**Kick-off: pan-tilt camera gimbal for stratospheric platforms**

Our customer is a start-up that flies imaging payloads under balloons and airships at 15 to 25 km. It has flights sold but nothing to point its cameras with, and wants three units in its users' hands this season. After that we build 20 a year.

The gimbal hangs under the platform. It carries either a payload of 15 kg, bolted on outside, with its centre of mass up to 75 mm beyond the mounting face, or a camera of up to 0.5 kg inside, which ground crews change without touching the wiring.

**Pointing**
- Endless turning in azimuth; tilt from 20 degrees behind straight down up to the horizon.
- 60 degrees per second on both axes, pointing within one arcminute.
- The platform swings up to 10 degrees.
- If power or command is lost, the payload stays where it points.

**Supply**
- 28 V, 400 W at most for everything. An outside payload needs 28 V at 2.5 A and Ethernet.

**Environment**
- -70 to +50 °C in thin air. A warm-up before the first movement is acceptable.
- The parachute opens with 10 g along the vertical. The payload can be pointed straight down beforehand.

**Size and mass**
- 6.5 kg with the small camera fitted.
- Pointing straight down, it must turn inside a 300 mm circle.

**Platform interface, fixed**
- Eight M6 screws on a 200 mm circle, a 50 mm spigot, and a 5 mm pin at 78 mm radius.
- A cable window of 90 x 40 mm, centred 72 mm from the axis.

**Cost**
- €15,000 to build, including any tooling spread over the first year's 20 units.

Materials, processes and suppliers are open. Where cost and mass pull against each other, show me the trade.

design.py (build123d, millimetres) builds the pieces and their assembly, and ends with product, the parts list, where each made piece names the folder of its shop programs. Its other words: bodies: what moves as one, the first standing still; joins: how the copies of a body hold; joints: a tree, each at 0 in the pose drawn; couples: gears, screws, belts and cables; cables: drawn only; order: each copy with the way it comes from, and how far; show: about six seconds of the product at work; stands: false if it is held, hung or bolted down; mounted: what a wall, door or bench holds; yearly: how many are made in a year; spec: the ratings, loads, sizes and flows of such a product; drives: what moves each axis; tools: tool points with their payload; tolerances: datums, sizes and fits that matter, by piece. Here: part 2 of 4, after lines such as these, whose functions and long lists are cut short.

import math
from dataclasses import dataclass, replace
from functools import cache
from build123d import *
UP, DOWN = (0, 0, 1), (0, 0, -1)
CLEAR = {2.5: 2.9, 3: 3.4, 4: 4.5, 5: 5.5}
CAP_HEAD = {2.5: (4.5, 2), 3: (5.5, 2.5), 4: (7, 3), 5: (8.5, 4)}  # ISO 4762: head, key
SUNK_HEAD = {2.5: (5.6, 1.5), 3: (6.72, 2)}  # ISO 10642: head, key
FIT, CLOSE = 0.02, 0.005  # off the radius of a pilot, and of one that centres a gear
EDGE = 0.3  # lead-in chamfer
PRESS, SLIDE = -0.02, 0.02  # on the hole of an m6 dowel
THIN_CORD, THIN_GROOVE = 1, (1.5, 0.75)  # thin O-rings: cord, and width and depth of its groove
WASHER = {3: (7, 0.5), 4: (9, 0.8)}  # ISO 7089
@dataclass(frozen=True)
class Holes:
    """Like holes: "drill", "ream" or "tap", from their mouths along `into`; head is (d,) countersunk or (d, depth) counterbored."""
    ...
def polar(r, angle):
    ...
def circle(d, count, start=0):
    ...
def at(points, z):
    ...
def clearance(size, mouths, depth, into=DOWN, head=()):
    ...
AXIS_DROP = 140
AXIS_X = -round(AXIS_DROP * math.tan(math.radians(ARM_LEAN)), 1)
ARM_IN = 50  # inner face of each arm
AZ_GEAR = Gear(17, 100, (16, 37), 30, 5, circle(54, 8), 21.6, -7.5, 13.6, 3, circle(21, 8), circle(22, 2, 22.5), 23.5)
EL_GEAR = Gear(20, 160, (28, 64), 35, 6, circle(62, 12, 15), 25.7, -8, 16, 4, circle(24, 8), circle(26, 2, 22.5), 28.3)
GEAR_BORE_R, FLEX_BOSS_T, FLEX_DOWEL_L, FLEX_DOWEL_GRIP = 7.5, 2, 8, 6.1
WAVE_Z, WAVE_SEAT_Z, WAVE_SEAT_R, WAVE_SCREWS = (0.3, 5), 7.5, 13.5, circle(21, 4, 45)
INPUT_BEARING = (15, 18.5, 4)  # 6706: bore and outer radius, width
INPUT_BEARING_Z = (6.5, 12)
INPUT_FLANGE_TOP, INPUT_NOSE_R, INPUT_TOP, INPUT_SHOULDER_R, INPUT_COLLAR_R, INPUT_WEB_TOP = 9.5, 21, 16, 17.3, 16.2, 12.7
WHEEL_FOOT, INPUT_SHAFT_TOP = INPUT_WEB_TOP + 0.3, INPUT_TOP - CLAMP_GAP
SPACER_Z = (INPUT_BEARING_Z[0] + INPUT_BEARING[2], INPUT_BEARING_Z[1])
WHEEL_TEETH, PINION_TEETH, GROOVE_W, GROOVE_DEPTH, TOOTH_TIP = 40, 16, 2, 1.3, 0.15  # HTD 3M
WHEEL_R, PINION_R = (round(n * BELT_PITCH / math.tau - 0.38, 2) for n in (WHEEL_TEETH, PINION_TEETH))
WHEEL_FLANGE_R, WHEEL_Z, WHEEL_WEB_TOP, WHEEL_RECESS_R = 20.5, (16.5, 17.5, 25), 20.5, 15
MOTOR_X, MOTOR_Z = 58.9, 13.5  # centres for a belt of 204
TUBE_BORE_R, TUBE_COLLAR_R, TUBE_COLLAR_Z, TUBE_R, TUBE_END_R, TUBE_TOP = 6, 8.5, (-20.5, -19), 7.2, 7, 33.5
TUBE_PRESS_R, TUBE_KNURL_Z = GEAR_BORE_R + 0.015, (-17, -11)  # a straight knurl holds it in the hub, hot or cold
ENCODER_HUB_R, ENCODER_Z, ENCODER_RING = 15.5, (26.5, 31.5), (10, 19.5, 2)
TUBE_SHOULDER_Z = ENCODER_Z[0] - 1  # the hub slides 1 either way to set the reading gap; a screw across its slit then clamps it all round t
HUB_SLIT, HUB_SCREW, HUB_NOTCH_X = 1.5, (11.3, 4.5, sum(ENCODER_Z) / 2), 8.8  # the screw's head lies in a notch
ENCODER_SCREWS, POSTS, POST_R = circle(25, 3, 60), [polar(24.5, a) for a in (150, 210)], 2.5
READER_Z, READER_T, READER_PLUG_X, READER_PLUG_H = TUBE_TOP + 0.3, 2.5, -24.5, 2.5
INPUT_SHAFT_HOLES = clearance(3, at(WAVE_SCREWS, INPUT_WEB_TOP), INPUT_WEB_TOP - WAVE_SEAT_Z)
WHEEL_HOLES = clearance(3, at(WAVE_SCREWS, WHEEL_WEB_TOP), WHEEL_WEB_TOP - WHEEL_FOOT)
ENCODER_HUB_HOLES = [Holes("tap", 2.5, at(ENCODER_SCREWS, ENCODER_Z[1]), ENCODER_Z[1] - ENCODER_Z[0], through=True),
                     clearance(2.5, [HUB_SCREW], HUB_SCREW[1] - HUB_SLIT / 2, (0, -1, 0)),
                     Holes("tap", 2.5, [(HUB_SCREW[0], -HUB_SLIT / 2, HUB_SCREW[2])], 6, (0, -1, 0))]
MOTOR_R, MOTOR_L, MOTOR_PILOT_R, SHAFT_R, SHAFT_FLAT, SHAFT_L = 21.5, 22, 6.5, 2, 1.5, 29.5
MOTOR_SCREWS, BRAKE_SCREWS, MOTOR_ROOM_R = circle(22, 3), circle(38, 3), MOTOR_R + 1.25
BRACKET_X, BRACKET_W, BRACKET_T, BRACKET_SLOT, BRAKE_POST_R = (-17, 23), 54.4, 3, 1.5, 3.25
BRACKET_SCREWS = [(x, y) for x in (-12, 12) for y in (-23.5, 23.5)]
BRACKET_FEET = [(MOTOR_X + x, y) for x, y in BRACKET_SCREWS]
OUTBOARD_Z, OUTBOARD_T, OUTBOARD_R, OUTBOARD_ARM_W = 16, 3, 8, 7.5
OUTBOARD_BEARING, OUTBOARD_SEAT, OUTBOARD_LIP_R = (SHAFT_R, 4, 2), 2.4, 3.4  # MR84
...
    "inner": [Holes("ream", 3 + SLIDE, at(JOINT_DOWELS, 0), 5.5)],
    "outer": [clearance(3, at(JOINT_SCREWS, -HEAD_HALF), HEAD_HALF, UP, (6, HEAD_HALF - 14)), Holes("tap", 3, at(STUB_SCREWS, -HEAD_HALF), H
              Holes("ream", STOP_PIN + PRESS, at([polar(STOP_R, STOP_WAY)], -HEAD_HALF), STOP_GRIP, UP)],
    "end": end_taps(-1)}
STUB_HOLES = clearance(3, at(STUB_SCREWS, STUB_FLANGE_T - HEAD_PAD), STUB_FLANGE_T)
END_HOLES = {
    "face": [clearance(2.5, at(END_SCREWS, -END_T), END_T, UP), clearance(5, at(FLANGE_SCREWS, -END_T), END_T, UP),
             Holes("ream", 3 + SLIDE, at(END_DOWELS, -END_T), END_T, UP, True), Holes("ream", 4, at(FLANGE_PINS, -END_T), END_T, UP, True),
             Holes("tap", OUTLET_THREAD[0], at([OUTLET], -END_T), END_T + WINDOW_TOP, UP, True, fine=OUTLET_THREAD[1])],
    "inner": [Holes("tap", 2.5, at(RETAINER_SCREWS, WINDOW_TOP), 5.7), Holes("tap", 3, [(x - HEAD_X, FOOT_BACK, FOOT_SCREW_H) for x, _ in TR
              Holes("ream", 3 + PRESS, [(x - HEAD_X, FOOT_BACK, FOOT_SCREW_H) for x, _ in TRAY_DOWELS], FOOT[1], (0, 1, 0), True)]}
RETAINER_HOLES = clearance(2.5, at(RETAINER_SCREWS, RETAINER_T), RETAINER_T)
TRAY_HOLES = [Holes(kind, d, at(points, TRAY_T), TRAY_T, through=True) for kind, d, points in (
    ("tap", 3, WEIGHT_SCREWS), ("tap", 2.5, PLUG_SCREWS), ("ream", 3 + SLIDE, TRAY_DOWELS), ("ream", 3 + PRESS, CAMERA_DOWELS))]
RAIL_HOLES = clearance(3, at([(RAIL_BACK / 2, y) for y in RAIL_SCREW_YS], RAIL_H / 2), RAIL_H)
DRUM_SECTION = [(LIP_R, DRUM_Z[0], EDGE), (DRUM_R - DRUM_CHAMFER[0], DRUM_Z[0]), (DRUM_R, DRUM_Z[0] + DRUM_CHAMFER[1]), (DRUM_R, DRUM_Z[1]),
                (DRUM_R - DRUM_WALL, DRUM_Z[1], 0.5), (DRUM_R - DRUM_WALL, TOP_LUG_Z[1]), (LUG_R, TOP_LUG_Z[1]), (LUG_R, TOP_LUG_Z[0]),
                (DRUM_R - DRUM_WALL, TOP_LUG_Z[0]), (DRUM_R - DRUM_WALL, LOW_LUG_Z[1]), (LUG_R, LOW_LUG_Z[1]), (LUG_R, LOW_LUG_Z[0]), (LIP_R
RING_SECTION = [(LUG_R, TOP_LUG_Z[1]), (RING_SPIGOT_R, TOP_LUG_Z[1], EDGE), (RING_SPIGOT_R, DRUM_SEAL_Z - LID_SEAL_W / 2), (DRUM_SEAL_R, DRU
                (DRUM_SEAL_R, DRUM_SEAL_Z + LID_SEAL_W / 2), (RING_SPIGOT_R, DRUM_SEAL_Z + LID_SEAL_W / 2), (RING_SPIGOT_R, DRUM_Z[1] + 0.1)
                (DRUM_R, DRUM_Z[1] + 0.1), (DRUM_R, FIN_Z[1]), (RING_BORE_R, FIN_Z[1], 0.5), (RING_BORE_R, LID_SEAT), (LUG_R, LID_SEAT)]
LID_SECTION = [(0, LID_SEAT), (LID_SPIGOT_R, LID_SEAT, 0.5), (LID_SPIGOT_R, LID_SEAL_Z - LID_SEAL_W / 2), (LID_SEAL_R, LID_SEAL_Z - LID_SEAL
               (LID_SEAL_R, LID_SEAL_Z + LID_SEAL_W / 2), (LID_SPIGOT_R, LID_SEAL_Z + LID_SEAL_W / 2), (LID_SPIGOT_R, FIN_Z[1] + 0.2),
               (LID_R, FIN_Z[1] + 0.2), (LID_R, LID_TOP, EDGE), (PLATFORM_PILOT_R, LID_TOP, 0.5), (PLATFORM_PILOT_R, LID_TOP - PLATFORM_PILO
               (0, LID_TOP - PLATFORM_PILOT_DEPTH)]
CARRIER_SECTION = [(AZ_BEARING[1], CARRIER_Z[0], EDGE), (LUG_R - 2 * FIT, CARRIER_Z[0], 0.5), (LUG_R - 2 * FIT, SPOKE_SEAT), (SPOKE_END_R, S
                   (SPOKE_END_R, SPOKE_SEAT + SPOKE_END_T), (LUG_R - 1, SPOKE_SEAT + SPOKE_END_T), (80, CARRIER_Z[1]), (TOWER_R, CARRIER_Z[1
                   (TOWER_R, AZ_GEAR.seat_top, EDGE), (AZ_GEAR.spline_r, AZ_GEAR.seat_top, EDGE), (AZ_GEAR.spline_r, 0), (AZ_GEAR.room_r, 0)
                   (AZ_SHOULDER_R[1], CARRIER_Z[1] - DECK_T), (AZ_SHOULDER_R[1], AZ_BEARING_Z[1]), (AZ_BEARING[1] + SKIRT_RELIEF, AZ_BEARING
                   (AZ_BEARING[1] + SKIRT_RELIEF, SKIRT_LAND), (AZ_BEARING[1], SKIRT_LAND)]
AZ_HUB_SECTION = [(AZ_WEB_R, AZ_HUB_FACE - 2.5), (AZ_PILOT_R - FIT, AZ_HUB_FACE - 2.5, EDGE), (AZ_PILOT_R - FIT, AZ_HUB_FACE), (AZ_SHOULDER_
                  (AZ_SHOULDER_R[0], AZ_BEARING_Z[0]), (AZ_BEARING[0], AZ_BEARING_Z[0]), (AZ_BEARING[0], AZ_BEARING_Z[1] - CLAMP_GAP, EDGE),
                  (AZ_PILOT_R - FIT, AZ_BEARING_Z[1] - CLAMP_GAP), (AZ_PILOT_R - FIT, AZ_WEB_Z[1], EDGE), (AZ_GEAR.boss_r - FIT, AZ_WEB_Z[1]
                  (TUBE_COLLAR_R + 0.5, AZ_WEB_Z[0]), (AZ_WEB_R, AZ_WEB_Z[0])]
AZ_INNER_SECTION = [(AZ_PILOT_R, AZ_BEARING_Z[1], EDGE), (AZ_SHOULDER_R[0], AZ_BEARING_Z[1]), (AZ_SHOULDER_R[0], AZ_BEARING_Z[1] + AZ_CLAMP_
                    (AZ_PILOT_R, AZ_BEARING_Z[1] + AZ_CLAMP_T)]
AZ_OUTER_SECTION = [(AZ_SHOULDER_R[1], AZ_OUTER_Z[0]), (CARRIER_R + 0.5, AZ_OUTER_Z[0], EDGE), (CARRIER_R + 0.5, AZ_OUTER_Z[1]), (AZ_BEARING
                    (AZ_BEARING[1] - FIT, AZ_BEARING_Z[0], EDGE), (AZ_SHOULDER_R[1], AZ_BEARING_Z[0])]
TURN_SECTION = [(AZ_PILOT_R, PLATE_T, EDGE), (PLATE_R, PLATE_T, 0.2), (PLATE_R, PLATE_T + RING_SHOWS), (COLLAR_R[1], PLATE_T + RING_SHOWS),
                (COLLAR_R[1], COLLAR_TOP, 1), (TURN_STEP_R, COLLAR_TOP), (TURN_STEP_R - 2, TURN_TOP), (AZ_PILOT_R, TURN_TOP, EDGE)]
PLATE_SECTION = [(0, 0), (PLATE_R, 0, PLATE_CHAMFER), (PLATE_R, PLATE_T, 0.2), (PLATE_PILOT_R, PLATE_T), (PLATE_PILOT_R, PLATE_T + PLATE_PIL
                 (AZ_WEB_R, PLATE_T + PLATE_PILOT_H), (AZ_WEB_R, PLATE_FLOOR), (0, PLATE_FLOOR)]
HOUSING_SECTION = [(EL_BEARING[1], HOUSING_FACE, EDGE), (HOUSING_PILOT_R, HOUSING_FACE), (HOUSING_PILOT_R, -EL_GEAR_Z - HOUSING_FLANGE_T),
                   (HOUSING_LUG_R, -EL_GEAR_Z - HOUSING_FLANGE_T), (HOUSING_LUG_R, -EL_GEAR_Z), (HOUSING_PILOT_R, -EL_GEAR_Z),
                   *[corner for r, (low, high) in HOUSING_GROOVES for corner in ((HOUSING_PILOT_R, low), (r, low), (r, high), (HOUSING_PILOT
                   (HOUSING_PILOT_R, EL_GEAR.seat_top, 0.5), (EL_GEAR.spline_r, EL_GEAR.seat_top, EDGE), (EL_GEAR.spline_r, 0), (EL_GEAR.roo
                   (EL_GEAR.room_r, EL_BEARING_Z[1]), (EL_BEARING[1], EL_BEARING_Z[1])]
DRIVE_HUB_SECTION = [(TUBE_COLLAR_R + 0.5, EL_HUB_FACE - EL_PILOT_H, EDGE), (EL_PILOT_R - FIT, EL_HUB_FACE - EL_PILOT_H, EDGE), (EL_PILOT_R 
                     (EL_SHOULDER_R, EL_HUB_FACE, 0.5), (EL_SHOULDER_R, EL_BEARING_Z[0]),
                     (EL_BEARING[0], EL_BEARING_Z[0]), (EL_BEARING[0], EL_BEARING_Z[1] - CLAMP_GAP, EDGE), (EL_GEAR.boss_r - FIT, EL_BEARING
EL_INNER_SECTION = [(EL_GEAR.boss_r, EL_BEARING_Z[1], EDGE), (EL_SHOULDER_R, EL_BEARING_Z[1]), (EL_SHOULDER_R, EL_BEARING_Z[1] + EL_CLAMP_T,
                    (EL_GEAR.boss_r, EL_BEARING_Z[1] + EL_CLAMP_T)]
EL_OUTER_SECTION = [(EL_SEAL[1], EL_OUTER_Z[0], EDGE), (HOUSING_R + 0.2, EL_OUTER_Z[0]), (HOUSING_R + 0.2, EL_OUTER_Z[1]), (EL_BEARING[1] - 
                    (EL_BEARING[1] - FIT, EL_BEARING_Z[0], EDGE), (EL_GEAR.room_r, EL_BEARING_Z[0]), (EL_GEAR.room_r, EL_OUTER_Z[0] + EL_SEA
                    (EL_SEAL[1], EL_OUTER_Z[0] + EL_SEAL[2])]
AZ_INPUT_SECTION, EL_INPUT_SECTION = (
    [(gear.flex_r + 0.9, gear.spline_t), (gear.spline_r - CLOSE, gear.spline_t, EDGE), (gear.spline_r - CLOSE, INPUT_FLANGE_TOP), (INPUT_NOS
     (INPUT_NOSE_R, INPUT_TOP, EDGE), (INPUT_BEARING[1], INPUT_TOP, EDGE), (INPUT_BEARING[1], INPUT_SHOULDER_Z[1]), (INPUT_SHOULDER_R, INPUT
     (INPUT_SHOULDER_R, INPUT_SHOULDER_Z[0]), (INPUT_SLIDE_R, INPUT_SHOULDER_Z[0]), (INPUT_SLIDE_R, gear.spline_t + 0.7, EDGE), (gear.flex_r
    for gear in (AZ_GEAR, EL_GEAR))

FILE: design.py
INPUT_SHAFT_SECTION = [(GEAR_BORE_R, WAVE_SEAT_Z), (WAVE_SEAT_R, WAVE_SEAT_Z), (WAVE_SEAT_R, WAVE_Z[1] + 0.2, EDGE), (INPUT_COLLAR_R, WAVE_Z[1] + 0.2),
                       (INPUT_COLLAR_R, INPUT_BEARING_Z[0]), (INPUT_BEARING[0], INPUT_BEARING_Z[0]), (INPUT_BEARING[0], INPUT_SHAFT_TOP, EDGE),
                       (WAVE_SEAT_R, INPUT_SHAFT_TOP, EDGE), (WAVE_SEAT_R, INPUT_WEB_TOP), (GEAR_BORE_R, INPUT_WEB_TOP)]
SPACER_SECTION = [(r, z) for r, zs in ((INPUT_BEARING[0] + FIT, SPACER_Z[::-1]), (INPUT_COLLAR_R, SPACER_Z)) for z in zs]
WHEEL_SECTION = [(GEAR_BORE_R, WHEEL_FOOT), (WAVE_SEAT_R - FIT / 2, WHEEL_FOOT, EDGE), (WAVE_SEAT_R - FIT / 2, INPUT_TOP),
                 (INPUT_COLLAR_R, INPUT_TOP), (INPUT_COLLAR_R, WHEEL_Z[0]), (WHEEL_FLANGE_R, WHEEL_Z[0]), (WHEEL_FLANGE_R, WHEEL_Z[1]), (WHEEL_R, WHEEL_Z[1]),
                 (WHEEL_R, WHEEL_Z[2]), (WHEEL_RECESS_R, WHEEL_Z[2]), (WHEEL_RECESS_R, WHEEL_WEB_TOP), (GEAR_BORE_R, WHEEL_WEB_TOP)]
PINION_SECTION = [(SHAFT_R, PINION_Z[0], EDGE), (PINION_R, PINION_Z[0]), (PINION_R, PINION_Z[1]), (PINION_HUB_R, PINION_Z[1]), (PINION_HUB_R, PINION_Z[2], EDGE),
                  (SHAFT_R, PINION_Z[2])]
TUBE_PILOT_Z = (EL_GEAR.flex_face, AZ_GEAR.boss_top)
TUBE_SECTION = [(TUBE_BORE_R, TUBE_COLLAR_Z[0], 0.5), (TUBE_COLLAR_R, TUBE_COLLAR_Z[0]), (TUBE_COLLAR_R, TUBE_COLLAR_Z[1]), (TUBE_PRESS_R, TUBE_COLLAR_Z[1]),
                (TUBE_PRESS_R, TUBE_PILOT_Z[0] - 0.5), (GEAR_BORE_R - CLOSE, TUBE_PILOT_Z[0]), (GEAR_BORE_R - CLOSE, TUBE_PILOT_Z[1]), (TUBE_R, TUBE_PILOT_Z[1] + 0.5),
                (TUBE_R, TUBE_SHOULDER_Z), (TUBE_END_R - FIT / 2, TUBE_SHOULDER_Z), (TUBE_END_R - FIT / 2, TUBE_TOP, EDGE), (TUBE_BORE_R, TUBE_TOP, EDGE)]
ENCODER_HUB_SECTION = [(TUBE_END_R, ENCODER_Z[0], EDGE), (ENCODER_HUB_R, ENCODER_Z[0]), (ENCODER_HUB_R, ENCODER_Z[1]), (ENCODER_RING[0] - FIT, ENCODER_Z[1]),
                       (ENCODER_RING[0] - FIT, TUBE_TOP - 0.1, EDGE), (TUBE_END_R, TUBE_TOP - 0.1)]
POST_SECTION = [(CLEAR[2.5] / 2, 0), (POST_R, 0, 0.2), (POST_R, READER_Z - INPUT_FLANGE_TOP, 0.2), (CLEAR[2.5] / 2, READER_Z - INPUT_FLANGE_TOP)]
STUB_END = SUPPORT_Z + IDLER_Z[0]
STUB_FLOOR = STUB_END + 1.5  # it shuts the head
STUB_SECTION = [(0, STUB_END), (JOURNAL_R, STUB_END, 0.5), (JOURNAL_R, SUPPORT_Z + IDLER_Z[1]), (STUB_R - FIT, SUPPORT_Z + IDLER_Z[1], EDGE),
                (STUB_R - FIT, -HEAD_PAD), (STUB_FLANGE_R, -HEAD_PAD), (STUB_FLANGE_R, STUB_FLANGE_T - HEAD_PAD, EDGE), (STUB_BORE_R, STUB_FLANGE_T - HEAD_PAD),
                (STUB_BORE_R, STUB_FLOOR), (0, STUB_FLOOR)]
IDLER_CAP_SECTION = [(0, -BOSS_WALL - IDLER_CAP_T), (IDLER_CAP_R, -BOSS_WALL - IDLER_CAP_T, EDGE), (IDLER_CAP_R, -BOSS_WALL), (IDLER_CUP_R, -BOSS_WALL),
                     (IDLER_CUP_R, IDLER_Z[1], EDGE), (IDLER_SEAT_R, IDLER_Z[1], 0.5), (IDLER_SEAT_R, IDLER_Z[0] - SPRING_T), (13, IDLER_Z[0] - SPRING_T),
                     (13, -BOSS_WALL), (0, -BOSS_WALL)]


# ---- Features
def chamfered(section):
    """The corners of a section, with each chamfer as two of them."""
    points = []
    for k, (r, z, *size) in enumerate(section):
        for other in (section[k - 1], section[(k + 1) % len(section)]) if size else ():
            share = size[0] / math.dist((r, z), other[:2])
            points.append((r + (other[0] - r) * share, z + (other[1] - z) * share))
        if not size:
            points.append((r, z))
    return points


def profile(section):
    with BuildSketch(Plane.XZ) as sketch:
        Polygon(*chamfered(section), align=None)
    return sketch.sketch


def band(inner, outer, low, high, edge=0):
    """The section of a plain ring."""
    return profile([(r, z, edge) if edge and r else (r, z) for r, z in ((inner, low), (outer, low), (outer, high), (inner, high))])


def hole_shape(holes):
    r, core, past = holes.d / 2, holes.core / 2, 0.01
    if len(holes.head) == 2:
        wall = [(holes.head[0] / 2, -past), (holes.head[0] / 2, holes.head[1]), (r, holes.head[1])]
    elif holes.head or holes.kind == "ream":
        mouth = holes.head[0] / 2 if holes.head else r + EDGE
        wall = [(mouth + past, -past), (r, mouth - r)]
    else:
        wall = [(r, -past)]
    if holes.through:
        wall += [(r, holes.depth + past), (0, holes.depth + past)]
    else:
        wall += [(r, holes.depth)] + [(core, holes.depth), (core, holes.drilled)] * (core < r) + [(0, holes.drilled + 0.6 * core)]
    with BuildPart() as shape:
        revolve(profile([(0, -past), *wall]), Axis.Z)
    return shape.part


def drill(*groups):
    """Cuts groups of holes into the piece that is being built."""
    for holes in groups:
        shape = hole_shape(holes)
        add([Plane(mouth, z_dir=holes.into).location * shape for mouth in holes.mouths], mode=Mode.SUBTRACT)


def corners(sketch, outward=True):
    """The sharp corners of a sketch that point out of it, or into it."""
    found = []
    for face in sketch.faces():
        edges = face.edges()
        for vertex in face.vertices():
            spot = Vector(vertex)
            ways = [edge.tangent_at(end) * (1 - 2 * end) for edge in edges for end in (0, 1) if (edge.position_at(end) - spot).length < 1e-4]
            middle = ways[0] + ways[1]
            if middle.length > 0.05 and face.is_inside(spot + middle.normalized() * 0.05) == outward:
                found.append(vertex)
    return found


def radial_bars(ways, inner, outer, width, mode=Mode.ADD):
    with Locations(*[Rot(0, 0, way) * Pos((inner + outer) / 2, 0) for way in ways]):
        Rectangle(outer - inner, width, mode=mode)


def evenly(count, start=0):
    return [start + k * 360 / count for k in range(count)]


def scallops(radius, start, *beside):
    """What is milled away between the lugs of a flange; some lugs reach to the ways beside them."""
    with BuildSketch() as sketch:
        Circle(radius)
        radial_bars([*evenly(LUG_COUNT, start), *beside], LUG_R - 6, DRUM_R, LUG_W, Mode.SUBTRACT)
        fillet(corners(sketch), LUG_CORNER)
    return sketch.sketch


def flutes(count, root_r, width, corner):
    """Grooves round a rim, open to the outside."""
    with BuildSketch() as one:
        with Locations((root_r + width, 0)):
            SlotOverall(2 * width, width) if width == 2 * corner else RectangleRounded(2 * width, width, corner)
    return Sketch([Rot(0, 0, way) * one.face() for way in evenly(count)])


def cut(sketch, low, high):
    extrude(Pos(0, 0, low) * sketch, high - low, dir=UP, mode=Mode.SUBTRACT)


def raise_up(sketch, low, high):
    extrude(Pos(0, 0, low) * sketch, high - low, dir=UP)


def discs(points, radius):
    with BuildSketch() as sketch:
        with Locations(*points):
            Circle(radius)
    return sketch.sketch


def arm_outline(radius, top):
    with BuildSketch() as sketch:
        SlotCenterPoint(along(90), (0, 0), 2 * radius)
        with Locations((0, top)):
            Rectangle(300, 100, align=(Align.CENTER, Align.MIN), mode=Mode.SUBTRACT)
    return sketch.sketch


def on_arm(s, across=0):
    return Location((*along(s, across), 0), ARM_WAY)


def turned(section, *holes):
    with BuildPart() as part:
        revolve(profile(section), Axis.Z)
        drill(*holes)
    return part.part


# ---- Base
def make_drum():
    with BuildPart() as part:
        revolve(profile(DRUM_SECTION), Axis.Z)
        cut(scallops(LOW_RIM_R, LOW_LUG_WAY, CARRIER_DOWEL_WAY), *LOW_LUG_Z)
        cut(scallops(TOP_RIM_R, 0, CAP_DOWEL_WAY), *TOP_LUG_Z)
        drill(*DRUM_HOLES["top"], *DRUM_HOLES["low"])
    return part.part


def make_finned_ring():
    with BuildPart() as part:
        revolve(profile(RING_SECTION), Axis.Z)
        cut(scallops(RING_BORE_R - 0.1, 0, CAP_DOWEL_WAY, *JACK_WAYS), TOP_LUG_Z[1], LID_SEAT)
        cut(flutes(FIN_COUNT, DRUM_R - FIN_DEPTH, FIN_GAP, FIN_CORNER), *FIN_Z)
        drill(*RING_HOLES)
    return part.part


def make_top_plate():
    with BuildPart() as part:
        revolve(profile(LID_SECTION), Axis.Z)
        with BuildSketch() as bays:
            Circle(LID_RIM_R)
            Circle(PLATFORM_PILOT_R + 2.5, mode=Mode.SUBTRACT)
            radial_bars(evenly(4, 45), 0, LID_R, LID_RIB, Mode.SUBTRACT)
            radial_bars(evenly(LUG_COUNT), PLATFORM_D / 2, LID_R, 2 * LID_LUG_R + 1, Mode.SUBTRACT)
            with Locations(*circle(PLATFORM_D, LUG_COUNT), PLATFORM_DOWEL):
                Circle(LID_LUG_R + 0.5, mode=Mode.SUBTRACT)
            radial_bars([CAP_DOWEL_WAY, *JACK_WAYS], LUG_R, LID_R, LUG_W, Mode.SUBTRACT)
            fillet(corners(bays), LID_CORNER)
        cut(bays.sketch, LID_SEAT, LID_FLOOR)
        raise_up(discs(circle(PLATFORM_D, LUG_COUNT), LID_LUG_R - 0.5), LID_BOSS_Z, LID_SEAT)
        for x, y in SOCKETS:
            cut(Pos(x, y) * flatted(*SOCKET_FRONT, 0.1), LID_FLOOR, LID_TOP)
        drill(*LID_HOLES)
    return part.part


def flatted(radius, flat, play=0):
    with BuildSketch() as sketch:
        Circle(radius + play)
        with Locations((0, flat + play)):
            Rectangle(2 * radius, 2, align=(Align.CENTER, Align.MIN), mode=Mode.SUBTRACT)
    return sketch.sketch


def make_connector_holder():
    with BuildPart() as part:
        with BuildSketch() as outline:
            for start, end in (*zip(HOLDER_POSTS, SOCKETS), SOCKETS):
                SlotCenterPoint((Vector(start) + Vector(end)) / 2, end, HOLDER_W)
            with Locations(*SOCKETS):
                Circle(HOLDER_EYE_R)
            fillet(corners(outline, outward=False), 4)
            with Locations(*SOCKETS):
                add(flatted(*SOCKET_TAIL, HOLDER_PLAY), mode=Mode.SUBTRACT)
            with Locations(*HOLDER_POSTS):
                Circle(CLEAR[3] / 2, mode=Mode.SUBTRACT)
        extrude(amount=HOLDER_T)
    return part.part


def make_bearing_carrier():
    with BuildPart() as part:
        revolve(profile(CARRIER_SECTION), Axis.Z)
        with BuildSketch() as spider:
            Circle(CARRIER_R)
            radial_bars(evenly(LUG_COUNT, LOW_LUG_WAY), 0, LUG_R, SPOKE_W)
            for way in evenly(LUG_COUNT, LOW_LUG_WAY):
                wide = CARRIER_DOWEL_WAY if way == LOW_LUG_WAY else way
                Polygon(*[turn((r, side * w / 2), to) for r, w, side, to in ((88, SPOKE_W, -1, way), (LUG_R - 3, SPOKE_END_W, -1, way), (DRUM_R, SPOKE_END_W, -1, way),
                                                                            (DRUM_R, SPOKE_END_W, 1, wide), (LUG_R - 3, SPOKE_END_W, 1, wide), (88, SPOKE_W, 1, way))], align=None)
            with Locations(*BRACKET_FEET[2:]):
                Circle(4)
            fillet(corners(spider, outward=False), LUG_CORNER)
        extrude(spider.sketch, 50, both=True, mode=Mode.INTERSECT)
        revolve(band(AZ_BEARING[1] + SKIRT_T, AZ_BEARING[1] + SKIRT_T + SKIRT_GAP, CARRIER_Z[0], SKIRT_ROOT), Axis.Z, mode=Mode.SUBTRACT)
        drill(*CARRIER_HOLES)
    return part.part


def make_azimuth_hub():
    return turned(AZ_HUB_SECTION, *AZ_GEAR.hub_holes, *AZ_HUB_HOLES)


def make_azimuth_inner_clamp():
    return turned(AZ_INNER_SECTION, *AZ_INNER_HOLES)


def make_azimuth_outer_clamp():
    return turned(AZ_OUTER_SECTION, AZ_OUTER_HOLES)


def make_motor_pedestal():
    """z = 0 is the motor's mounting face."""
    near, far, depth = PEDESTAL_NOTCH
    with BuildPart() as part:
        with BuildSketch() as outline:
            Circle(PEDESTAL_R)
            with Locations(*BRACKET_SCREWS):
                Circle(PEDESTAL_LUG_R)
            fillet(corners(outline, outward=False), 5.5)
        extrude(amount=-PEDESTAL_H)
        cut(discs([(0, 0)], MOTOR_ROOM_R), -PEDESTAL_H, 0)
        with Locations((0, near)):
            Box(2 * PEDESTAL_R, far - near, depth, align=(Align.MIN, Align.MIN, Align.MAX), mode=Mode.SUBTRACT)
        drill(PEDESTAL_HOLES)
    return part.part


def make_slip_ring_bridge():
    with BuildPart() as part:
        with BuildSketch() as outline:
            Circle(BRIDGE_W / 2)
            SlotCenterPoint((0, 0), BRIDGE_POSTS[0], 14)
            RectangleRounded(*BRIDGE_TONGUE, 4, align=(Align.MIN, Align.CENTER))
            fillet(corners(outline, outward=False), 2)
            Circle(SLIP_PILOT_R + 0.15, mode=Mode.SUBTRACT)
        extrude(amount=BRIDGE_T)
        drill(*BRIDGE_HOLES)
    return part.part


def rotor_drive(radius, play=0):
    """A round, with the lug that turns the slip ring's rotor."""
    with BuildSketch() as sketch:
        Circle(radius)
        Rectangle(ROTOR_LUG[0] + 5 * play, ROTOR_LUG[1] + 2 * play, align=(Align.MIN, Align.CENTER))
    return sketch.sketch

def make_drive_tab():
    with BuildPart() as part:
        with BuildSketch():
            Circle(ENCODER_HUB_R)
            add(rotor_drive(TAB_BORE_R, TAB_PLAY), mode=Mode.SUBTRACT)
            for screw in ENCODER_SCREWS:
                SlotCenterPoint(Vector(screw).normalized() * ENCODER_HUB_R, screw, CLEAR[2.5], mode=Mode.SUBTRACT)
        extrude(amount=TAB_T)
    return part.part


def make_board_shelf():
    with BuildPart() as part:
        with BuildSketch() as outline:
            SlotArc(Edge.make_circle(sum(SHELF_RING_R) / 2, start_angle=SHELF_WAYS[0], end_angle=HOLDER_WAYS[-1]), SHELF_RING_R[1] - SHELF_RING_R[0])
            for size, way in SHELF_BOARDS.values():
                with Locations(Rot(0, 0, way) * Pos(SHELF_BOARD_R, 0)):
                    RectangleRounded(size[0] + 2 * SHELF_MARGIN, size[1] + 2 * SHELF_MARGIN, BOARD_INSET + SHELF_MARGIN)
            fillet(corners(outline, outward=False), 2)
            with Locations(*SHELF_SCREWS, *HOLDER_POSTS):
                Circle(CLEAR[3] / 2, mode=Mode.SUBTRACT)
            with Locations(*BRIDGE_POSTS):
                Circle(3.5, mode=Mode.SUBTRACT)
        extrude(amount=SHELF_T)
        drill(SHELF_HOLES)
    return part.part


# ---- Shared drive parts
def make_cable_tube():
    return turned(TUBE_SECTION)


def make_azimuth_input_housing():
    return turned(AZ_INPUT_SECTION, *AZ_GEAR.input_holes)


def make_elevation_input_housing():
    return turned(EL_INPUT_SECTION, *EL_GEAR.input_holes)


def make_input_shaft():
    return turned(INPUT_SHAFT_SECTION, INPUT_SHAFT_HOLES)


def make_input_spacer():
    return turned(SPACER_SECTION)


def tooth_gaps(count, radius):
    with BuildSketch() as teeth:
        Circle(radius)
        add(flutes(count, radius - GROOVE_DEPTH, GROOVE_W, GROOVE_W / 2), mode=Mode.SUBTRACT)
        fillet(corners(teeth), TOOTH_TIP)
    return discs([(0, 0)], radius + 1) - teeth.sketch


def make_input_pulley():
    with BuildPart() as part:
        revolve(profile(WHEEL_SECTION), Axis.Z)
        cut(tooth_gaps(WHEEL_TEETH, WHEEL_R), *WHEEL_Z[1:])
        drill(WHEEL_HOLES)
    return part.part


def make_motor_pulley():
    with BuildPart() as part:
        revolve(profile(PINION_SECTION), Axis.Z)
        cut(tooth_gaps(PINION_TEETH, PINION_R), *PINION_Z[:2])
        drill(PINION_SET)
    return part.part


def make_encoder_hub():
    with BuildPart() as part:
        revolve(profile(ENCODER_HUB_SECTION), Axis.Z)
        with BuildSketch() as slit_and_notch:
            Rectangle(ENCODER_HUB_R + 1, HUB_SLIT, align=(Align.MIN, Align.CENTER))
            with Locations((HUB_NOTCH_X, HUB_SCREW[1])):
                Rectangle(ENCODER_HUB_R, ENCODER_HUB_R, align=(Align.MIN, Align.MIN))
        cut(slit_and_notch.sketch, ENCODER_Z[0], TUBE_TOP)
        drill(*ENCODER_HUB_HOLES)
    return part.part


def make_encoder_post():
    return turned(POST_SECTION)


def make_motor_bracket():
    with BuildPart() as part:
        with BuildSketch():
            with Locations((sum(BRACKET_X) / 2, 0)):
                RectangleRounded(BRACKET_X[1] - BRACKET_X[0], BRACKET_W, 2)
            Circle(MOTOR_PILOT_R + FIT, mode=Mode.SUBTRACT)
            with Locations(*BRACKET_SCREWS):
                SlotCenterToCenter(BRACKET_SLOT, CLEAR[3], mode=Mode.SUBTRACT)
        extrude(amount=BRACKET_T)
        raise_up(discs(BRAKE_SCREWS, BRAKE_POST_R), BRACKET_T, OUTBOARD_Z)
        drill(*BRACKET_HOLES)
    return part.part


def make_outboard_plate():
    with BuildPart() as part:
        with BuildSketch() as outline:
            Circle(OUTBOARD_R)
            for post in BRAKE_SCREWS:
                SlotCenterPoint(Vector(post) / 2, post, OUTBOARD_ARM_W)
            fillet(corners(outline, outward=False), 3.2)
        raise_up(outline.sketch, OUTBOARD_Z, BRAKE_Z)
        revolve(profile([(0, BRAKE_Z - OUTBOARD_SEAT), (OUTBOARD_BEARING[1], BRAKE_Z - OUTBOARD_SEAT), (OUTBOARD_BEARING[1], BRAKE_Z - EDGE),
                         (OUTBOARD_BEARING[1] + EDGE, BRAKE_Z), (0, BRAKE_Z)]), Axis.Z, mode=Mode.SUBTRACT)
        drill(*OUTBOARD_HOLES)
    return part.part


# ---- Yoke
def make_turning_ring():
    with BuildPart() as part:
        revolve(profile(TURN_SECTION), Axis.Z)
        with BuildSketch() as windows:
            Circle(COLLAR_R[0])
            Circle(TURN_HUB_R, mode=Mode.SUBTRACT)
            radial_bars(RIM_WAYS, 0, PLATE_R, TURN_SPOKE, Mode.SUBTRACT)
            fillet(corners(windows), 7.5)
        cut(windows.sketch, PLATE_T, TURN_TOP)
        revolve(band(YOKE_SEAL_R - THIN_GROOVE[0] / 2, YOKE_SEAL_R + THIN_GROOVE[0] / 2, PLATE_T, PLATE_T + THIN_GROOVE[1]), Axis.Z, mode=Mode.SUBTRACT)
        drill(*TURN_HOLES)
    return part.part


def cable_slot(more=0):
    with BuildSketch() as slot:
        with Locations((0, -ARM_IN - CABLE_SLOT[2])):
            SlotOverall(CABLE_SLOT[1] + 2 * more, CABLE_SLOT[0] + 2 * more, rotation=90)
    return slot.sketch


def make_yoke_plate():
    with BuildPart() as part:
        revolve(profile(PLATE_SECTION), Axis.Z)
        with BuildSketch() as bays:
            Circle(PLATE_RIM_R)
            Circle(AZ_PILOT_R + 0.5, mode=Mode.SUBTRACT)
            radial_bars(RIM_WAYS, 0, PLATE_R, PLATE_RIB, Mode.SUBTRACT)
            Polygon((0, 0), CENTRE_SCREWS[-1], CENTRE_SCREWS[0], align=None, mode=Mode.SUBTRACT)
            with Locations(*CENTRE_SCREWS):
                Circle(CENTRE_BOSS_R, mode=Mode.SUBTRACT)
            fillet([v for v in corners(bays) if Vector(v).length < PLATE_R / 2], PLATE_CORNERS[0])
            fillet(corners(bays), PLATE_CORNERS[1])
        for bay in bays.faces():
            cut(bay, PLATE_PAD if abs(bay.center().X) < 1 else PLATE_FLOOR, PLATE_T)
        with BuildSketch() as notch:
            with Locations((0, -AZ_PILOT_R)):
                Rectangle(PLATE_NOTCH, PLATE_NOTCH)
        cut(notch.sketch, PLATE_PAD, PLATE_T + PLATE_PILOT_H)
        raise_up(cable_slot(SLOT_LIP[0]), PLATE_PAD, PLATE_PAD + SLOT_LIP[1])
        cut(cable_slot(), 0, PLATE_T)
        drill(*PLATE_HOLES)
    return part.part


@cache
def arm_bay():
    """The opening under the arm cover, with a boss for each cover screw."""
    with BuildSketch() as bay:
        add(arm_outline(BAY_R, BAY_TOP))
        with Locations(*[p for p in cover_screws() if p[1] < BAY_TOP]):
            Circle(BAY_BOSS_R, mode=Mode.SUBTRACT)
        fillet(corners(bay), BAY_CORNER)
    return bay.sketch


def cover_outline(radius):
    with BuildSketch() as sketch:
        add(arm_outline(radius, COVER_TOP - COVER_R + radius))
        fillet(corners(sketch), COVER_CORNER - COVER_R + radius)
    return sketch.sketch


def make_drive_arm():
    with BuildPart() as part:
        raise_up(arm_outline(ARM_R, AXIS_DROP + 20), 0, ARM_T)
        chamfer([e for e in part.edges().group_by(Axis.Z)[-1] if e.center().Y < AXIS_DROP], ARM_CHAMFER)
        split(bisect_by=Plane.XZ.offset(-AXIS_DROP), keep=Keep.TOP)
        cut(cover_outline(GASKET_R), ARM_T - GASKET_SEAT, ARM_T)
        cut(arm_bay(), LEDGE_Z, ARM_T)
        with BuildSketch() as well:
            with Locations(on_arm(MOTOR_X)):
                Circle(MOTOR_ROOM_R)
                Rectangle(MOTOR_X - HOUSING_R / 2, WELL_WINDOW, align=(Align.MAX, Align.CENTER))
                Rectangle(SERVO_S - MOTOR_X + SERVO_BOARD[0] / 2 + 1, SERVO_WELL[1], align=(Align.MIN, Align.CENTER))
            with Locations(on_arm(SERVO_S)):
                Rectangle(SERVO_WELL[0], 2 * SERVO_BAY_R)
            fillet(corners(well), BAY_CORNER)
        with BuildSketch() as board_bay:
            add(arm_outline(SERVO_BAY_R, BAY_TOP))
            with Locations(on_arm(SERVO_BAY_S)):
                Rectangle(100, 2 * ARM_R, align=(Align.MIN, Align.CENTER), mode=Mode.INTERSECT)
            fillet(corners(board_bay), BAY_CORNER)
        cut(board_bay.sketch, SERVO_Z, LEDGE_Z)
        cut(well.sketch, ARM_FLOOR, LEDGE_Z)
        raise_up(discs([along(SERVO_S)], PLINTH_R), ARM_FLOOR, SERVO_Z - PAD_GAP)
        revolve(profile([(0, 0), (HOUSING_R + 0.4, 0), (HOUSING_R, 0.4), (HOUSING_R, LEDGE_Z), (0, LEDGE_Z)]), Axis.Z, mode=Mode.SUBTRACT)
        with BuildSketch(Plane.XZ.offset(-AXIS_DROP)) as slot:
            with Locations((-AXIS_X, CABLE_SLOT[2])):
                SlotOverall(CABLE_SLOT[1], CABLE_SLOT[0], rotation=90)
        extrude(slot.sketch, AXIS_DROP - BAY_TOP, mode=Mode.SUBTRACT)
        drill(*[holes for side in DRIVE_ARM_HOLES.values() for holes in side])
    return part.part


def make_arm_cover():
    with BuildPart() as part:
        raise_up(cover_outline(COVER_R), 0, COVER_T)
        fillet(part.edges().group_by(Axis.Z)[-1], COVER_EDGE)
        drill(COVER_HOLES)
    return part.part


def make_cover_gasket():
    with BuildPart() as part:
        with BuildSketch():
            add(cover_outline(GASKET_R - 0.1))
            add(arm_bay(), mode=Mode.SUBTRACT)
            with Locations(*cover_screws()):
                Circle(CLEAR[3] / 2, mode=Mode.SUBTRACT)
        extrude(amount=GASKET_T)
    return part.part


def support_outline(width):
    """The boss with a bar of that width, running past the root."""
    with BuildSketch() as sketch:
        Circle(ARM_R)
        with Locations(on_arm(90)):
            Rectangle(180, width)
        fillet(corners(sketch, outward=False), WEB_CORNER)
    return sketch.sketch


def make_support_arm():
    with BuildPart() as part:
        raise_up(support_outline(FLANGE_W), -SUPPORT_T, FLANGE_T - SUPPORT_T)
        chamfer([e for e in part.edges().group_by(Axis.Z)[0] if e.center().Y < AXIS_DROP], FLANGE_CHAMFER)
        raise_up(support_outline(WEB_T), FLANGE_T - SUPPORT_T, 0)
        for side in (-1, 1):
            start = Plane((*along(FLANGE_CHAMFER_S, side * (FLANGE_W / 2 + 1)), FLANGE_T - SUPPORT_T), x_dir=(*along(0, 1), 0), z_dir=(*along(1), 0))
            with BuildSketch(start):
                Polygon((-FLANGE_CHAMFER - 1, 0), (0, -FLANGE_CHAMFER - 1), (FLANGE_CHAMFER + 1, 0), align=None)
            extrude(amount=150, dir=start.z_dir, mode=Mode.SUBTRACT)
            with Locations(start.origin):
                Cone(0, FLANGE_CHAMFER + 1, FLANGE_CHAMFER + 1, align=(Align.CENTER, Align.CENTER, Align.MAX), mode=Mode.SUBTRACT)
        split(bisect_by=Plane.XZ.offset(-AXIS_DROP), keep=Keep.TOP)
        with BuildSketch() as hollow:
            Circle(BOSS_BORE_R)
            with Locations(*BOSS_SCREWS):
                Circle(3.1, mode=Mode.SUBTRACT)
            fillet(corners(hollow), BAY_CORNER)
        cut(hollow.sketch, -SUPPORT_T, -BOSS_WALL)
        with BuildSketch() as recess:
            with Locations(on_arm(sum(RECESS_S) / 2)):
                RectangleRounded(RECESS_S[1] - RECESS_S[0], RECESS_W, 7.5)
        cut(recess.sketch, -SUPPORT_T, RECESS_DEPTH - SUPPORT_T)
        cut(discs([(0, 0)], IDLER_CUP_R + IDLER_FLOAT), -BOSS_WALL, -IDLER_LIP_T)
        cut(discs([(0, 0)], IDLER_LIP_R), -IDLER_LIP_T, 0)
        with BuildSketch() as track:
            SlotArc(Edge.make_circle(STOP_R, start_angle=STOP_ENDS[0], end_angle=STOP_ENDS[1]), STOP_SLOT)
        cut(track.sketch, -STOP_DEPTH, 0)
        with BuildSketch() as pockets:
            SlotArc(Edge.make_circle(STOP_R, start_angle=STOP_PADS[0], end_angle=STOP_PADS[1]), STOP_SLOT)
            with Locations(*[polar(STOP_R, way) for way in STOP_PADS]):
                Circle(STOP_PAD_R - 0.1)
        cut(pockets.sketch, -STOP_PAD_T, 0)
        drill(*[holes for side in SUPPORT_ARM_HOLES.values() for holes in side])
    return part.part


def make_idler_cap():
    return turned(IDLER_CAP_SECTION, IDLER_CAP_HOLES)


def make_support_cover():
    with BuildPart() as part:
        with BuildSketch() as outline:
            add(arm_outline(SUPPORT_COVER_W / 2, COVER_TOP))
            fillet(corners(outline), COVER_CORNER)
            Circle(SUPPORT_COVER_R)
            fillet(corners(outline, outward=False), WEB_CORNER)
        extrude(amount=SUPPORT_COVER_T)
        drill(SUPPORT_COVER_HOLES)
    return part.part


def make_stop_pad():
    with BuildPart() as part:
        raise_up(discs([(0, 0)], STOP_PAD_R), 0, STOP_PAD_T)
    return part.part


def make_gear_housing():
    with BuildPart() as part:
        revolve(profile(HOUSING_SECTION), Axis.Z)
        with BuildSketch() as flange:
            Circle(HOUSING_FLANGE_R)
            SlotArc(Edge.make_circle(HOUSING_SCREW_R, start_angle=HOUSING_WAYS[0], end_angle=HOUSING_WAYS[-1]), HOUSING_LUG_W)
            fillet(corners(flange, outward=False), BAY_CORNER)
        extrude(flange.sketch, 30, both=True, mode=Mode.INTERSECT)
        cut(discs([polar(POD_NOTCH[0], EL_POD_WAY)], POD_NOTCH[1]), HEATER_GROOVE_Z[0], EL_GEAR.seat_top)
        drill(*HOUSING_HOLES)
    return part.part


def make_drive_hub():
    return turned(DRIVE_HUB_SECTION, *EL_GEAR.hub_holes, *DRIVE_HUB_HOLES)


def make_elevation_inner_clamp():
    return turned(EL_INNER_SECTION, EL_INNER_HOLES)


def make_elevation_outer_clamp():
    return turned(EL_OUTER_SECTION, EL_OUTER_HOLES)


# ---- Head
def head_outline(radius, below):
    with BuildSketch() as sketch:
        with Locations((HEAD_X, HEAD_ARC_Y)):
            Circle(radius)
            Rectangle(2 * radius, HEAD_ARC_Y + below, align=(Align.CENTER, Align.MAX))
    return sketch.sketch


def side_grooves():
    """Each side groove as x, and the centres of its two round ends."""
    runs = []
    for x in (side * (SIDE_FIRST + k * SIDE_PITCH) for side in (-1, 1) for k in range(SIDE_GROOVES)):
        low, high = -HEAD_BELOW - SIDE_GROOVE_W, HEAD_ARC_Y + math.sqrt(SIDE_GROOVE_R ** 2 - (x - HEAD_X) ** 2)
        land = math.sqrt(max(HUB_LAND_R ** 2 - x ** 2, 0))
        runs += [(x, low, -land), (x, land, high)] if land else [(x, low, high)]
    return runs


def rim_grooves(side):
    """The heights between which the rim grooves of one half lie; the halves share the middle one."""
    return [sorted((side * max(k * RIM_PITCH - RIM_GROOVE_W / 2, 0), side * (k * RIM_PITCH + RIM_GROOVE_W / 2))) for k in range(RIM_GROOVES // 2 + 1)]


def head_room():
    """The inside of the head, with a boss for each screw and dowel of the joint."""
    with BuildSketch() as room:
        add(head_outline(HEAD_R - HEAD_RIM, -JOINT_LOW - HEAD_BOSS_R))
        with Locations((HEAD_X, JOINT_LOW)):
            Rectangle(HEAD_MOUTH, 60)
        with Locations(*JOINT_DOWELS, *[p for p in JOINT_SCREWS if p[1] > JOINT_LOW]):
            Circle(HEAD_BOSS_R, mode=Mode.SUBTRACT)
        fillet(corners(room), HEAD_CORNER)
    return room.sketch


def head_floor():
    """The deepest part of the room, behind the rim of the mouth."""
    with BuildSketch() as floor:
        add(head_room())
        with Locations((HEAD_X, MOUTH_RIM - HEAD_BELOW)):
            Rectangle(2 * HEAD_R, HEAD_BELOW, align=(Align.CENTER, Align.MAX), mode=Mode.SUBTRACT)
        fillet(corners(floor), HEAD_CORNER)
    return floor.sketch


def head_half(side, strips, posts, bore_r, holes):
    """Half a shell on the drive side (1) or the idler side (-1); strips (from, to, width) join the hub's pad, and posts are (points, radius, top)."""
    span = lambda a, b: sorted((side * a, side * b))
    room, floor = head_room(), head_floor()
    with BuildPart() as part:
        raise_up(head_outline(HEAD_R, HEAD_BELOW), *span(0, HEAD_HALF))
        chamfer([e for e in part.edges().group_by(Axis.Z)[-(side > 0)] if e.center().Y > 1 - HEAD_BELOW], HEAD_EDGE)
        cut(room, *span(0, MOUTH_Z))
        cut(floor, *span(MOUTH_Z, HEAD_FLOOR))
        if side > 0:
            cut(head_outline(HEAD_R + 1, HEAD_BELOW + 1) - discs(JOINT_SCREWS + JOINT_DOWELS, JOINT_PAD_R), 0, GASKET_SEAT)
        with BuildSketch() as pad:
            Circle(HEAD_PAD_R[side < 0])
            for start, end, width in strips:
                SlotCenterPoint((Vector(start) + Vector(end)) / 2, end, width)
            fillet(corners(pad, outward=False), HEAD_CORNER)
        raise_up(pad.sketch, *span(HEAD_PAD, HEAD_FLOOR))
        raise_up(discs(*posts[:2]), *span(posts[2], HEAD_FLOOR))
        rim = head_outline(HEAD_R + 1, HEAD_BELOW + 1) - head_outline(HEAD_R - RIM_GROOVE_DEPTH, HEAD_BELOW + 2)
        for low, high in rim_grooves(side):
            cut(rim, low, high)
        with BuildSketch() as grooves:
            for x, low, high in side_grooves():
                SlotCenterPoint((x, (low + high) / 2), (x, high), SIDE_GROOVE_W)
        cut(grooves.sketch, *span(HEAD_HALF - SIDE_GROOVE_DEPTH, HEAD_HALF))
        revolve(profile([(r, side * z) for r, z in ((0, HEAD_PAD), (bore_r, HEAD_PAD), (bore_r, HEAD_HALF - HEAD_EDGE), (bore_r + HEAD_EDGE, HEAD_HALF), (0, HEAD_HALF))]),
                Axis.Z, mode=Mode.SUBTRACT)
        drill(*[group for face in holes.values() for group in face])
    return part.part

def make_head_drive_half():
    dock = SOCKET_SCREWS[0][1]
    strips = [((0, dock + DOCK[1] / 2 + 0.5), (0, IMU_Y + IMU[1] / 2), IMU[0]), ((2 - DOCK[0], dock), (DOCK[0] - 2, dock), DOCK[1] + 2)]
    return head_half(1, strips, (RAIL_POSTS, RAIL_POST_R, RAIL_Z + RAIL_H / 2), EL_PILOT_R, DRIVE_HALF_HOLES)


def make_head_idler_half():
    return head_half(-1, [((0, -STOP_R), (0, 0), 2 * STOP_BOSS[0])], ([polar(STOP_R, STOP_WAY)], *STOP_BOSS), STUB_R, IDLER_HALF_HOLES)


def make_shell_gasket():
    room = head_room()
    with BuildPart() as part:
        with BuildSketch():
            add(head_outline(HEAD_R - RIM_GROOVE_DEPTH, HEAD_BELOW + GASKET_PROUD))
            add(room, mode=Mode.SUBTRACT)
            with Locations(*JOINT_SCREWS, *JOINT_DOWELS):
                Circle(JOINT_PAD_R + 0.1, mode=Mode.SUBTRACT)
        extrude(amount=GASKET_T)
    return part.part


def make_idler_stub():
    return turned(STUB_SECTION, STUB_HOLES)


def end_seal_line(more=0):
    with BuildSketch() as sketch:
        RectangleRounded(END_SEAL[0] + 2 * more, END_SEAL[1] + 2 * more, END_SEAL_CORNER + more)
    return sketch.sketch


def make_end_plate():
    with BuildPart() as part:
        with BuildSketch(Plane.XY.offset(-END_T)):
            RectangleRounded(2 * HEAD_R, 2 * HEAD_HALF, HEAD_EDGE)
        extrude(amount=END_T)
        cut(end_seal_line(END_GROOVE[0] / 2) - end_seal_line(-END_GROOVE[0] / 2), -END_GROOVE[1], 0)
        with BuildSketch() as bosses:
            Circle(WINDOW_BOSS_R)
            with GridLocations(0, 2 * (MOUTH_Z - RIDGE_PLAY) - RIDGE_W, 1, 2):
                SlotOverall(HEAD_MOUTH - 2 * RIDGE_PLAY, RIDGE_W)
            with Locations(OUTLET_BOSS):
                RectangleRounded(HEAD_MOUTH / 2 - RIDGE_PLAY - OUTLET_BOSS[0], MOUTH_Z - RIDGE_PLAY - OUTLET_BOSS[1], RIDGE_W / 2, align=(Align.MIN, Align.MIN))
            fillet(corners(bosses, outward=False), BOSS_CORNER)
        extrude(amount=WINDOW_TOP)
        with BuildSketch():
            with Locations(*FEET):
                RectangleRounded(*FOOT[:2], 1.5)
        extrude(amount=FOOT[2])
        revolve(band(0, GLASS_R + GLASS_GAP, GLASS_SEAT, WINDOW_TOP), Axis.Z, mode=Mode.SUBTRACT)
        revolve(profile([(0, -END_T), (APERTURE_R + EDGE, -END_T), (APERTURE_R, EDGE - END_T), (APERTURE_R, GLASS_SEAT), (0, GLASS_SEAT)]), Axis.Z, mode=Mode.SUBTRACT)
        revolve(band(WINDOW_SEAL_R - WINDOW_GROOVE_W / 2, WINDOW_SEAL_R + WINDOW_GROOVE_W / 2, WINDOW_GROOVE_Z, GLASS_SEAT), Axis.Z, mode=Mode.SUBTRACT)
        drill(*END_HOLES["face"], *END_HOLES["inner"])
    return part.part


def make_window_retainer():
    with BuildPart() as part:
        revolve(band(RETAINER_BORE_R, WINDOW_BOSS_R, 0, RETAINER_T), Axis.Z)
        with BuildSketch() as notch:
            RectangleRounded(*RETAINER_NOTCH, BOSS_CORNER, align=(Align.MAX, Align.CENTER))
        cut(notch.sketch, 0, RETAINER_T)
        drill(RETAINER_HOLES)
    return part.part


def make_payload_tray():
    edge, ramp = TRAY_W / 2, BARB_TOP / 2 + BARB_H / math.tan(math.radians(BARB_RAMP))
    with BuildPart() as part:
        with BuildSketch() as outline:
            with Locations((HEAD_X, sum(TRAY_Y) / 2)):
                Rectangle(TRAY_W, TRAY_Y[1] - TRAY_Y[0])
            chamfer(outline.vertices().group_by(Axis.Y)[-1], 14)
            fillet([v for v in outline.vertices() if v.Y > 0], 4)
            with Locations((HEAD_X, TRAY_SCREWS[0][1])):
                RectangleRounded(2 * FOOT_X + FOOT[0], 2 * (TRAY_SCREWS[0][1] - TRAY_Y[0]), 2)
            for side in (-1, 1):
                slot = HEAD_X + side * (edge - FINGER_W - FINGER_SLOT / 2)
                SlotCenterPoint((slot, (sum(FINGER_Y) - FINGER_SLOT / 2) / 2), (slot, FINGER_Y[1]), FINGER_SLOT, mode=Mode.SUBTRACT)
                with Locations((slot + side * FINGER_W, FINGER_Y[0] - FINGER_SLOT / 2)):
                    Rectangle(2 * FINGER_W, FINGER_SLOT, mode=Mode.SUBTRACT)
                barb = [(edge, -ramp), (edge + BARB_H, -BARB_TOP / 2), (edge + BARB_H, BARB_TOP / 2), (edge, ramp)]
                Polygon(*[(HEAD_X + side * x, BARB_Y + y) for x, y in barb[::side]], align=None)
            with Locations((HEAD_X, TRAY_WINDOW[2])):
                RectangleRounded(*TRAY_WINDOW[:2], 8, mode=Mode.SUBTRACT)
            with Locations(CAMERA_SOCKET):
                RectangleRounded(14, 10, 3, mode=Mode.SUBTRACT)
            with Locations(*LEAD_HOLES):
                Circle(LEAD_HOLE_R, mode=Mode.SUBTRACT)
            with Locations(*TRAY_SCREWS, *CAMERA_SCREWS):
                Circle(CLEAR[3] / 2, mode=Mode.SUBTRACT)
        extrude(amount=TRAY_T)
        drill(*TRAY_HOLES)
    return part.part


def make_tray_rail():
    """x = 0 is the floor of the groove, z = 0 its middle."""
    (start, end), groove = RAIL_Y, (TRAY_T + RAIL_PLAY) / 2

    def both_sides(*half):
        Polygon(*[(y, -z) for y, z in half], *half[::-1], align=None)

    with BuildPart() as part:
        with BuildSketch(Plane.YZ.offset(-RAIL_LIP)) as bar:
            both_sides((start, RAIL_MOUTH_H / 2), (start + RAIL_FLARE_L / 2, RAIL_MOUTH_H / 2), (start + RAIL_FLARE_L + 2, RAIL_H / 2), (end, RAIL_H / 2))
            fillet(corners(bar, outward=False), 6)
        extrude(amount=RAIL_LIP + RAIL_BACK)
        with BuildSketch(Plane.YZ):
            both_sides((start, groove + RAIL_FLARE), (start + RAIL_FLARE_L, groove), (end, groove))
        extrude(amount=-RAIL_LIP, mode=Mode.SUBTRACT)
        with Locations((RAIL_NOTCH[0], BARB_Y, 0)):
            Box(RAIL_LIP + RAIL_NOTCH[0], RAIL_NOTCH[1], RAIL_MOUTH_H, align=(Align.MAX, Align.CENTER, Align.CENTER), mode=Mode.SUBTRACT)
        drill(RAIL_HOLES)
    return part.part


def make_trim_weight():
    with BuildPart() as part:
        with BuildSketch():
            RectangleRounded(*WEIGHT[:2], 6)
            with Locations(*[(x - HEAD_X, 0) for x, _ in WEIGHT_SCREWS]):
                SlotCenterToCenter(WEIGHT_SLOT, CLEAR[3] + 0.2, rotation=90, mode=Mode.SUBTRACT)
        extrude(amount=WEIGHT[2])
    return part.part


# ---- Circuit boards, bare
def board(size):
    with BuildPart() as part:
        with BuildSketch():
            RectangleRounded(*size, BOARD_CORNER)
            with Locations(*board_screws(size)):
                Circle(BOARD_HOLE / 2, mode=Mode.SUBTRACT)
        extrude(amount=BOARD_T)
    return part.part


def make_servo_board():
    return board(SERVO_BOARD)


def make_power_board():
    return board(POWER_BOARD)


def make_controller_board():
    return board(CONTROL_BOARD)


# ---- Bought parts, to their catalogue sizes
def key_socket(across_flats, low, high):
    with BuildSketch() as sketch:
        RegularPolygon(across_flats / 2, 6, major_radius=False)
    cut(sketch.sketch, low, high)


@cache
def make_cap_screw(size, length):
    head, key = CAP_HEAD[size]
    with BuildPart() as part:
        revolve(profile([(0, -length), (size / 2, -length, 0.12 * size), (size / 2, 0), (head / 2, 0), (head / 2, size, 0.1 * size), (0, size)]), Axis.Z)
        key_socket(key, 0.45 * size, size)
    return part.part


@cache
def make_countersunk_screw(size, length):
    head, key = SUNK_HEAD[size]
    with BuildPart() as part:
        revolve(profile([(0, -length), (size / 2, -length, 0.1 * size), (size / 2, (size - head) / 2), (head / 2, 0), (0, 0)]), Axis.Z)
        key_socket(key, -0.44 * size, 0)
    return part.part


def make_set_screw(size, length):
    with BuildPart() as part:
        revolve(profile([(0, -length), (size / 2, -length, 0.12 * size), (size / 2, 0), (0, 0)]), Axis.Z)
        key_socket(size / 2, -0.39 * length, 0)
    return part.part


def make_washer_screw(size, length):
    """z = 0 is the underside of its captive washer."""
    washer, thick = WASHER[size]
    with BuildPart() as part:
        with Locations((0, 0, thick)):
            add(make_cap_screw(size, length))
        raise_up(discs([(0, 0)], washer / 2), 0, thick)
    return part.part


def make_dowel(d, length):
    return turned([(0, 0), (d / 2, 0, d / 10), (d / 2, length, d / 10), (0, length)])


def make_pull_dowel(d, length):
    return turned([(0, 0), (d / 2, 0, d / 10), (d / 2, length, d / 10), (1.25, length), (1.25, length - 4), (0, length - 4)])


STANDOFF_STUD, STANDOFF_DEPTH, STANDOFF_FLATS = 6, 10, 5.5


def make_standoff(length):
    with BuildPart() as part:
        with BuildSketch():
            RegularPolygon(STANDOFF_FLATS / 2, 6, major_radius=False)
        extrude(amount=length)
        raise_up(discs([(0, 0)], 1.5), -STANDOFF_STUD, 0)
        cut(discs([(0, 0)], 1.5), length - STANDOFF_DEPTH, length)
    return part.part


def make_bearing_ring(bearing, outer):
    bore, outside, width = bearing
    part_line = (bore + outside) / 2
    return turned([(part_line + 0.03, 0), (outside, 0, EDGE), (outside, width, EDGE), (part_line + 0.03, width)] if outer else
                  [(bore, 0, EDGE), (part_line - 0.03, 0), (part_line - 0.03, width), (bore, width, EDGE)])


def make_ring(inner, outer, height):
    return turned([(inner, 0), (outer, 0), (outer, height), (inner, height)])


def make_wave_spring(inner, outer, height, waves=4, strip=0.3):
    """A closed ring of even waves, drawn 0.1 into each of its seats."""
    steps, rise = 8 * waves, (height - strip) / 2 + 0.1
    with BuildPart() as part:
        with BuildLine(mode=Mode.PRIVATE):
            rims = [Spline([(*polar(r, 360 * k / steps), rise * math.cos(k * math.pi / 4) - strip / 2) for k in range(steps)], periodic=True) for r in (inner, outer)]
        extrude(Face.make_surface_from_curves(*rims), amount=strip, dir=(0, 0, 1))
    return part.part


def make_grommet():
    """z = 0 is the end of the drive hub's pilot."""
    bore, grip, flange = TUBE_BORE_R - 0.5, TUBE_COLLAR_R + 0.6, EL_PILOT_R - 0.5
    return turned([(bore, -1.5, 1), (flange, -1.5, EDGE), (flange, 0), (grip, 0), (grip, 2.8, 0.5), (bore, 2.8, 0.5)])


def make_lead_grommet():
    bore, grip, flange = LEAD_HOLE_R / 2, LEAD_HOLE_R + 0.1, LEAD_HOLE_R + 1.3
    return turned([(bore, 0, 0.5), (grip, 0, 0.5), (grip, TRAY_T), (flange, TRAY_T), (flange, TRAY_T + 1, EDGE), (bore, TRAY_T + 1, 0.5)])


def make_o_ring(middle_r, cord=CORD):
    with BuildPart() as part:
        Torus(middle_r, cord / 2)
    return part.part


def make_end_plate_seal():
    line = end_seal_line().wire()
    with BuildPart() as part:
        with BuildSketch(Plane(line @ 0, z_dir=line % 0)):
            Circle(CORD / 2)
        sweep(path=line)
    return part.part


def make_lip_seal(bore, outside, width):
    """Its lip points to -z, against the weather, and is drawn 0.2 into the shaft."""
    case = (outside - bore) / 5
    return turned([(outside - case, 0), (outside, 0), (outside, width), (bore + case, width), (bore - 0.2, 0.3 * width), (bore + case, 0.15 * width),
                   (bore + 2 * case, width - case), (outside - case, width - case)])


def make_circular_spline(gear):
    return turned([(gear.flex_r + 0.1, 0), (gear.spline_r, 0, EDGE), (gear.spline_r, gear.spline_t, EDGE), (gear.flex_r + 0.1, gear.spline_t)],
                  clearance(3, at(gear.spline_screws, gear.spline_t), gear.spline_t))


def make_flexspline(gear):
    face, boss, cup, top = gear.flex_face, gear.boss_r, gear.flex_r, gear.spline_t - 0.2
    return turned([(GEAR_BORE_R, face), (boss, face), (boss, face + 1), (cup, face + 1, 0.5), (cup, top), (cup - 0.5, top), (cup - 0.5, face + 1.5, 0.2), (boss, face + 1.5),
                   (boss, gear.boss_top), (GEAR_BORE_R, gear.boss_top)],
                  clearance(gear.screw, at(gear.screws, gear.boss_top), FLEX_BOSS_T), Holes("ream", 3 + 2 * SLIDE, at(gear.dowels, face), FLEX_BOSS_T, UP, True))


WAVE_TAPS = Holes("tap", 3, at(WAVE_SCREWS, WAVE_SEAT_Z), WAVE_SEAT_Z - WAVE_Z[0], through=True)
MOTOR_TAPS = Holes("tap", 3, at(MOTOR_SCREWS, 0), 6)
CAMERA_TAPS = Holes("tap", 3, at(CAMERA_SCREWS, TRAY_Z), 6)


def make_wave_generator(gear):
    return turned([(GEAR_BORE_R, WAVE_Z[0]), (gear.flex_r - 0.55, WAVE_Z[0], 0.4), (gear.flex_r - 0.55, WAVE_Z[1]), (WAVE_SEAT_R - CLOSE, WAVE_Z[1]),
                   (WAVE_SEAT_R - CLOSE, WAVE_SEAT_Z, EDGE), (GEAR_BORE_R, WAVE_SEAT_Z)], WAVE_TAPS)


def make_motor_stator():
    return turned([(SHAFT_R + 0.03, 4 - MOTOR_L), (17.5, 4 - MOTOR_L), (17.5, -4.5), (MOTOR_R, -4.5), (MOTOR_R, 0), (MOTOR_PILOT_R, 0), (MOTOR_PILOT_R, 1.5, EDGE),
                   (SHAFT_R + 0.03, 1.5)], MOTOR_TAPS)
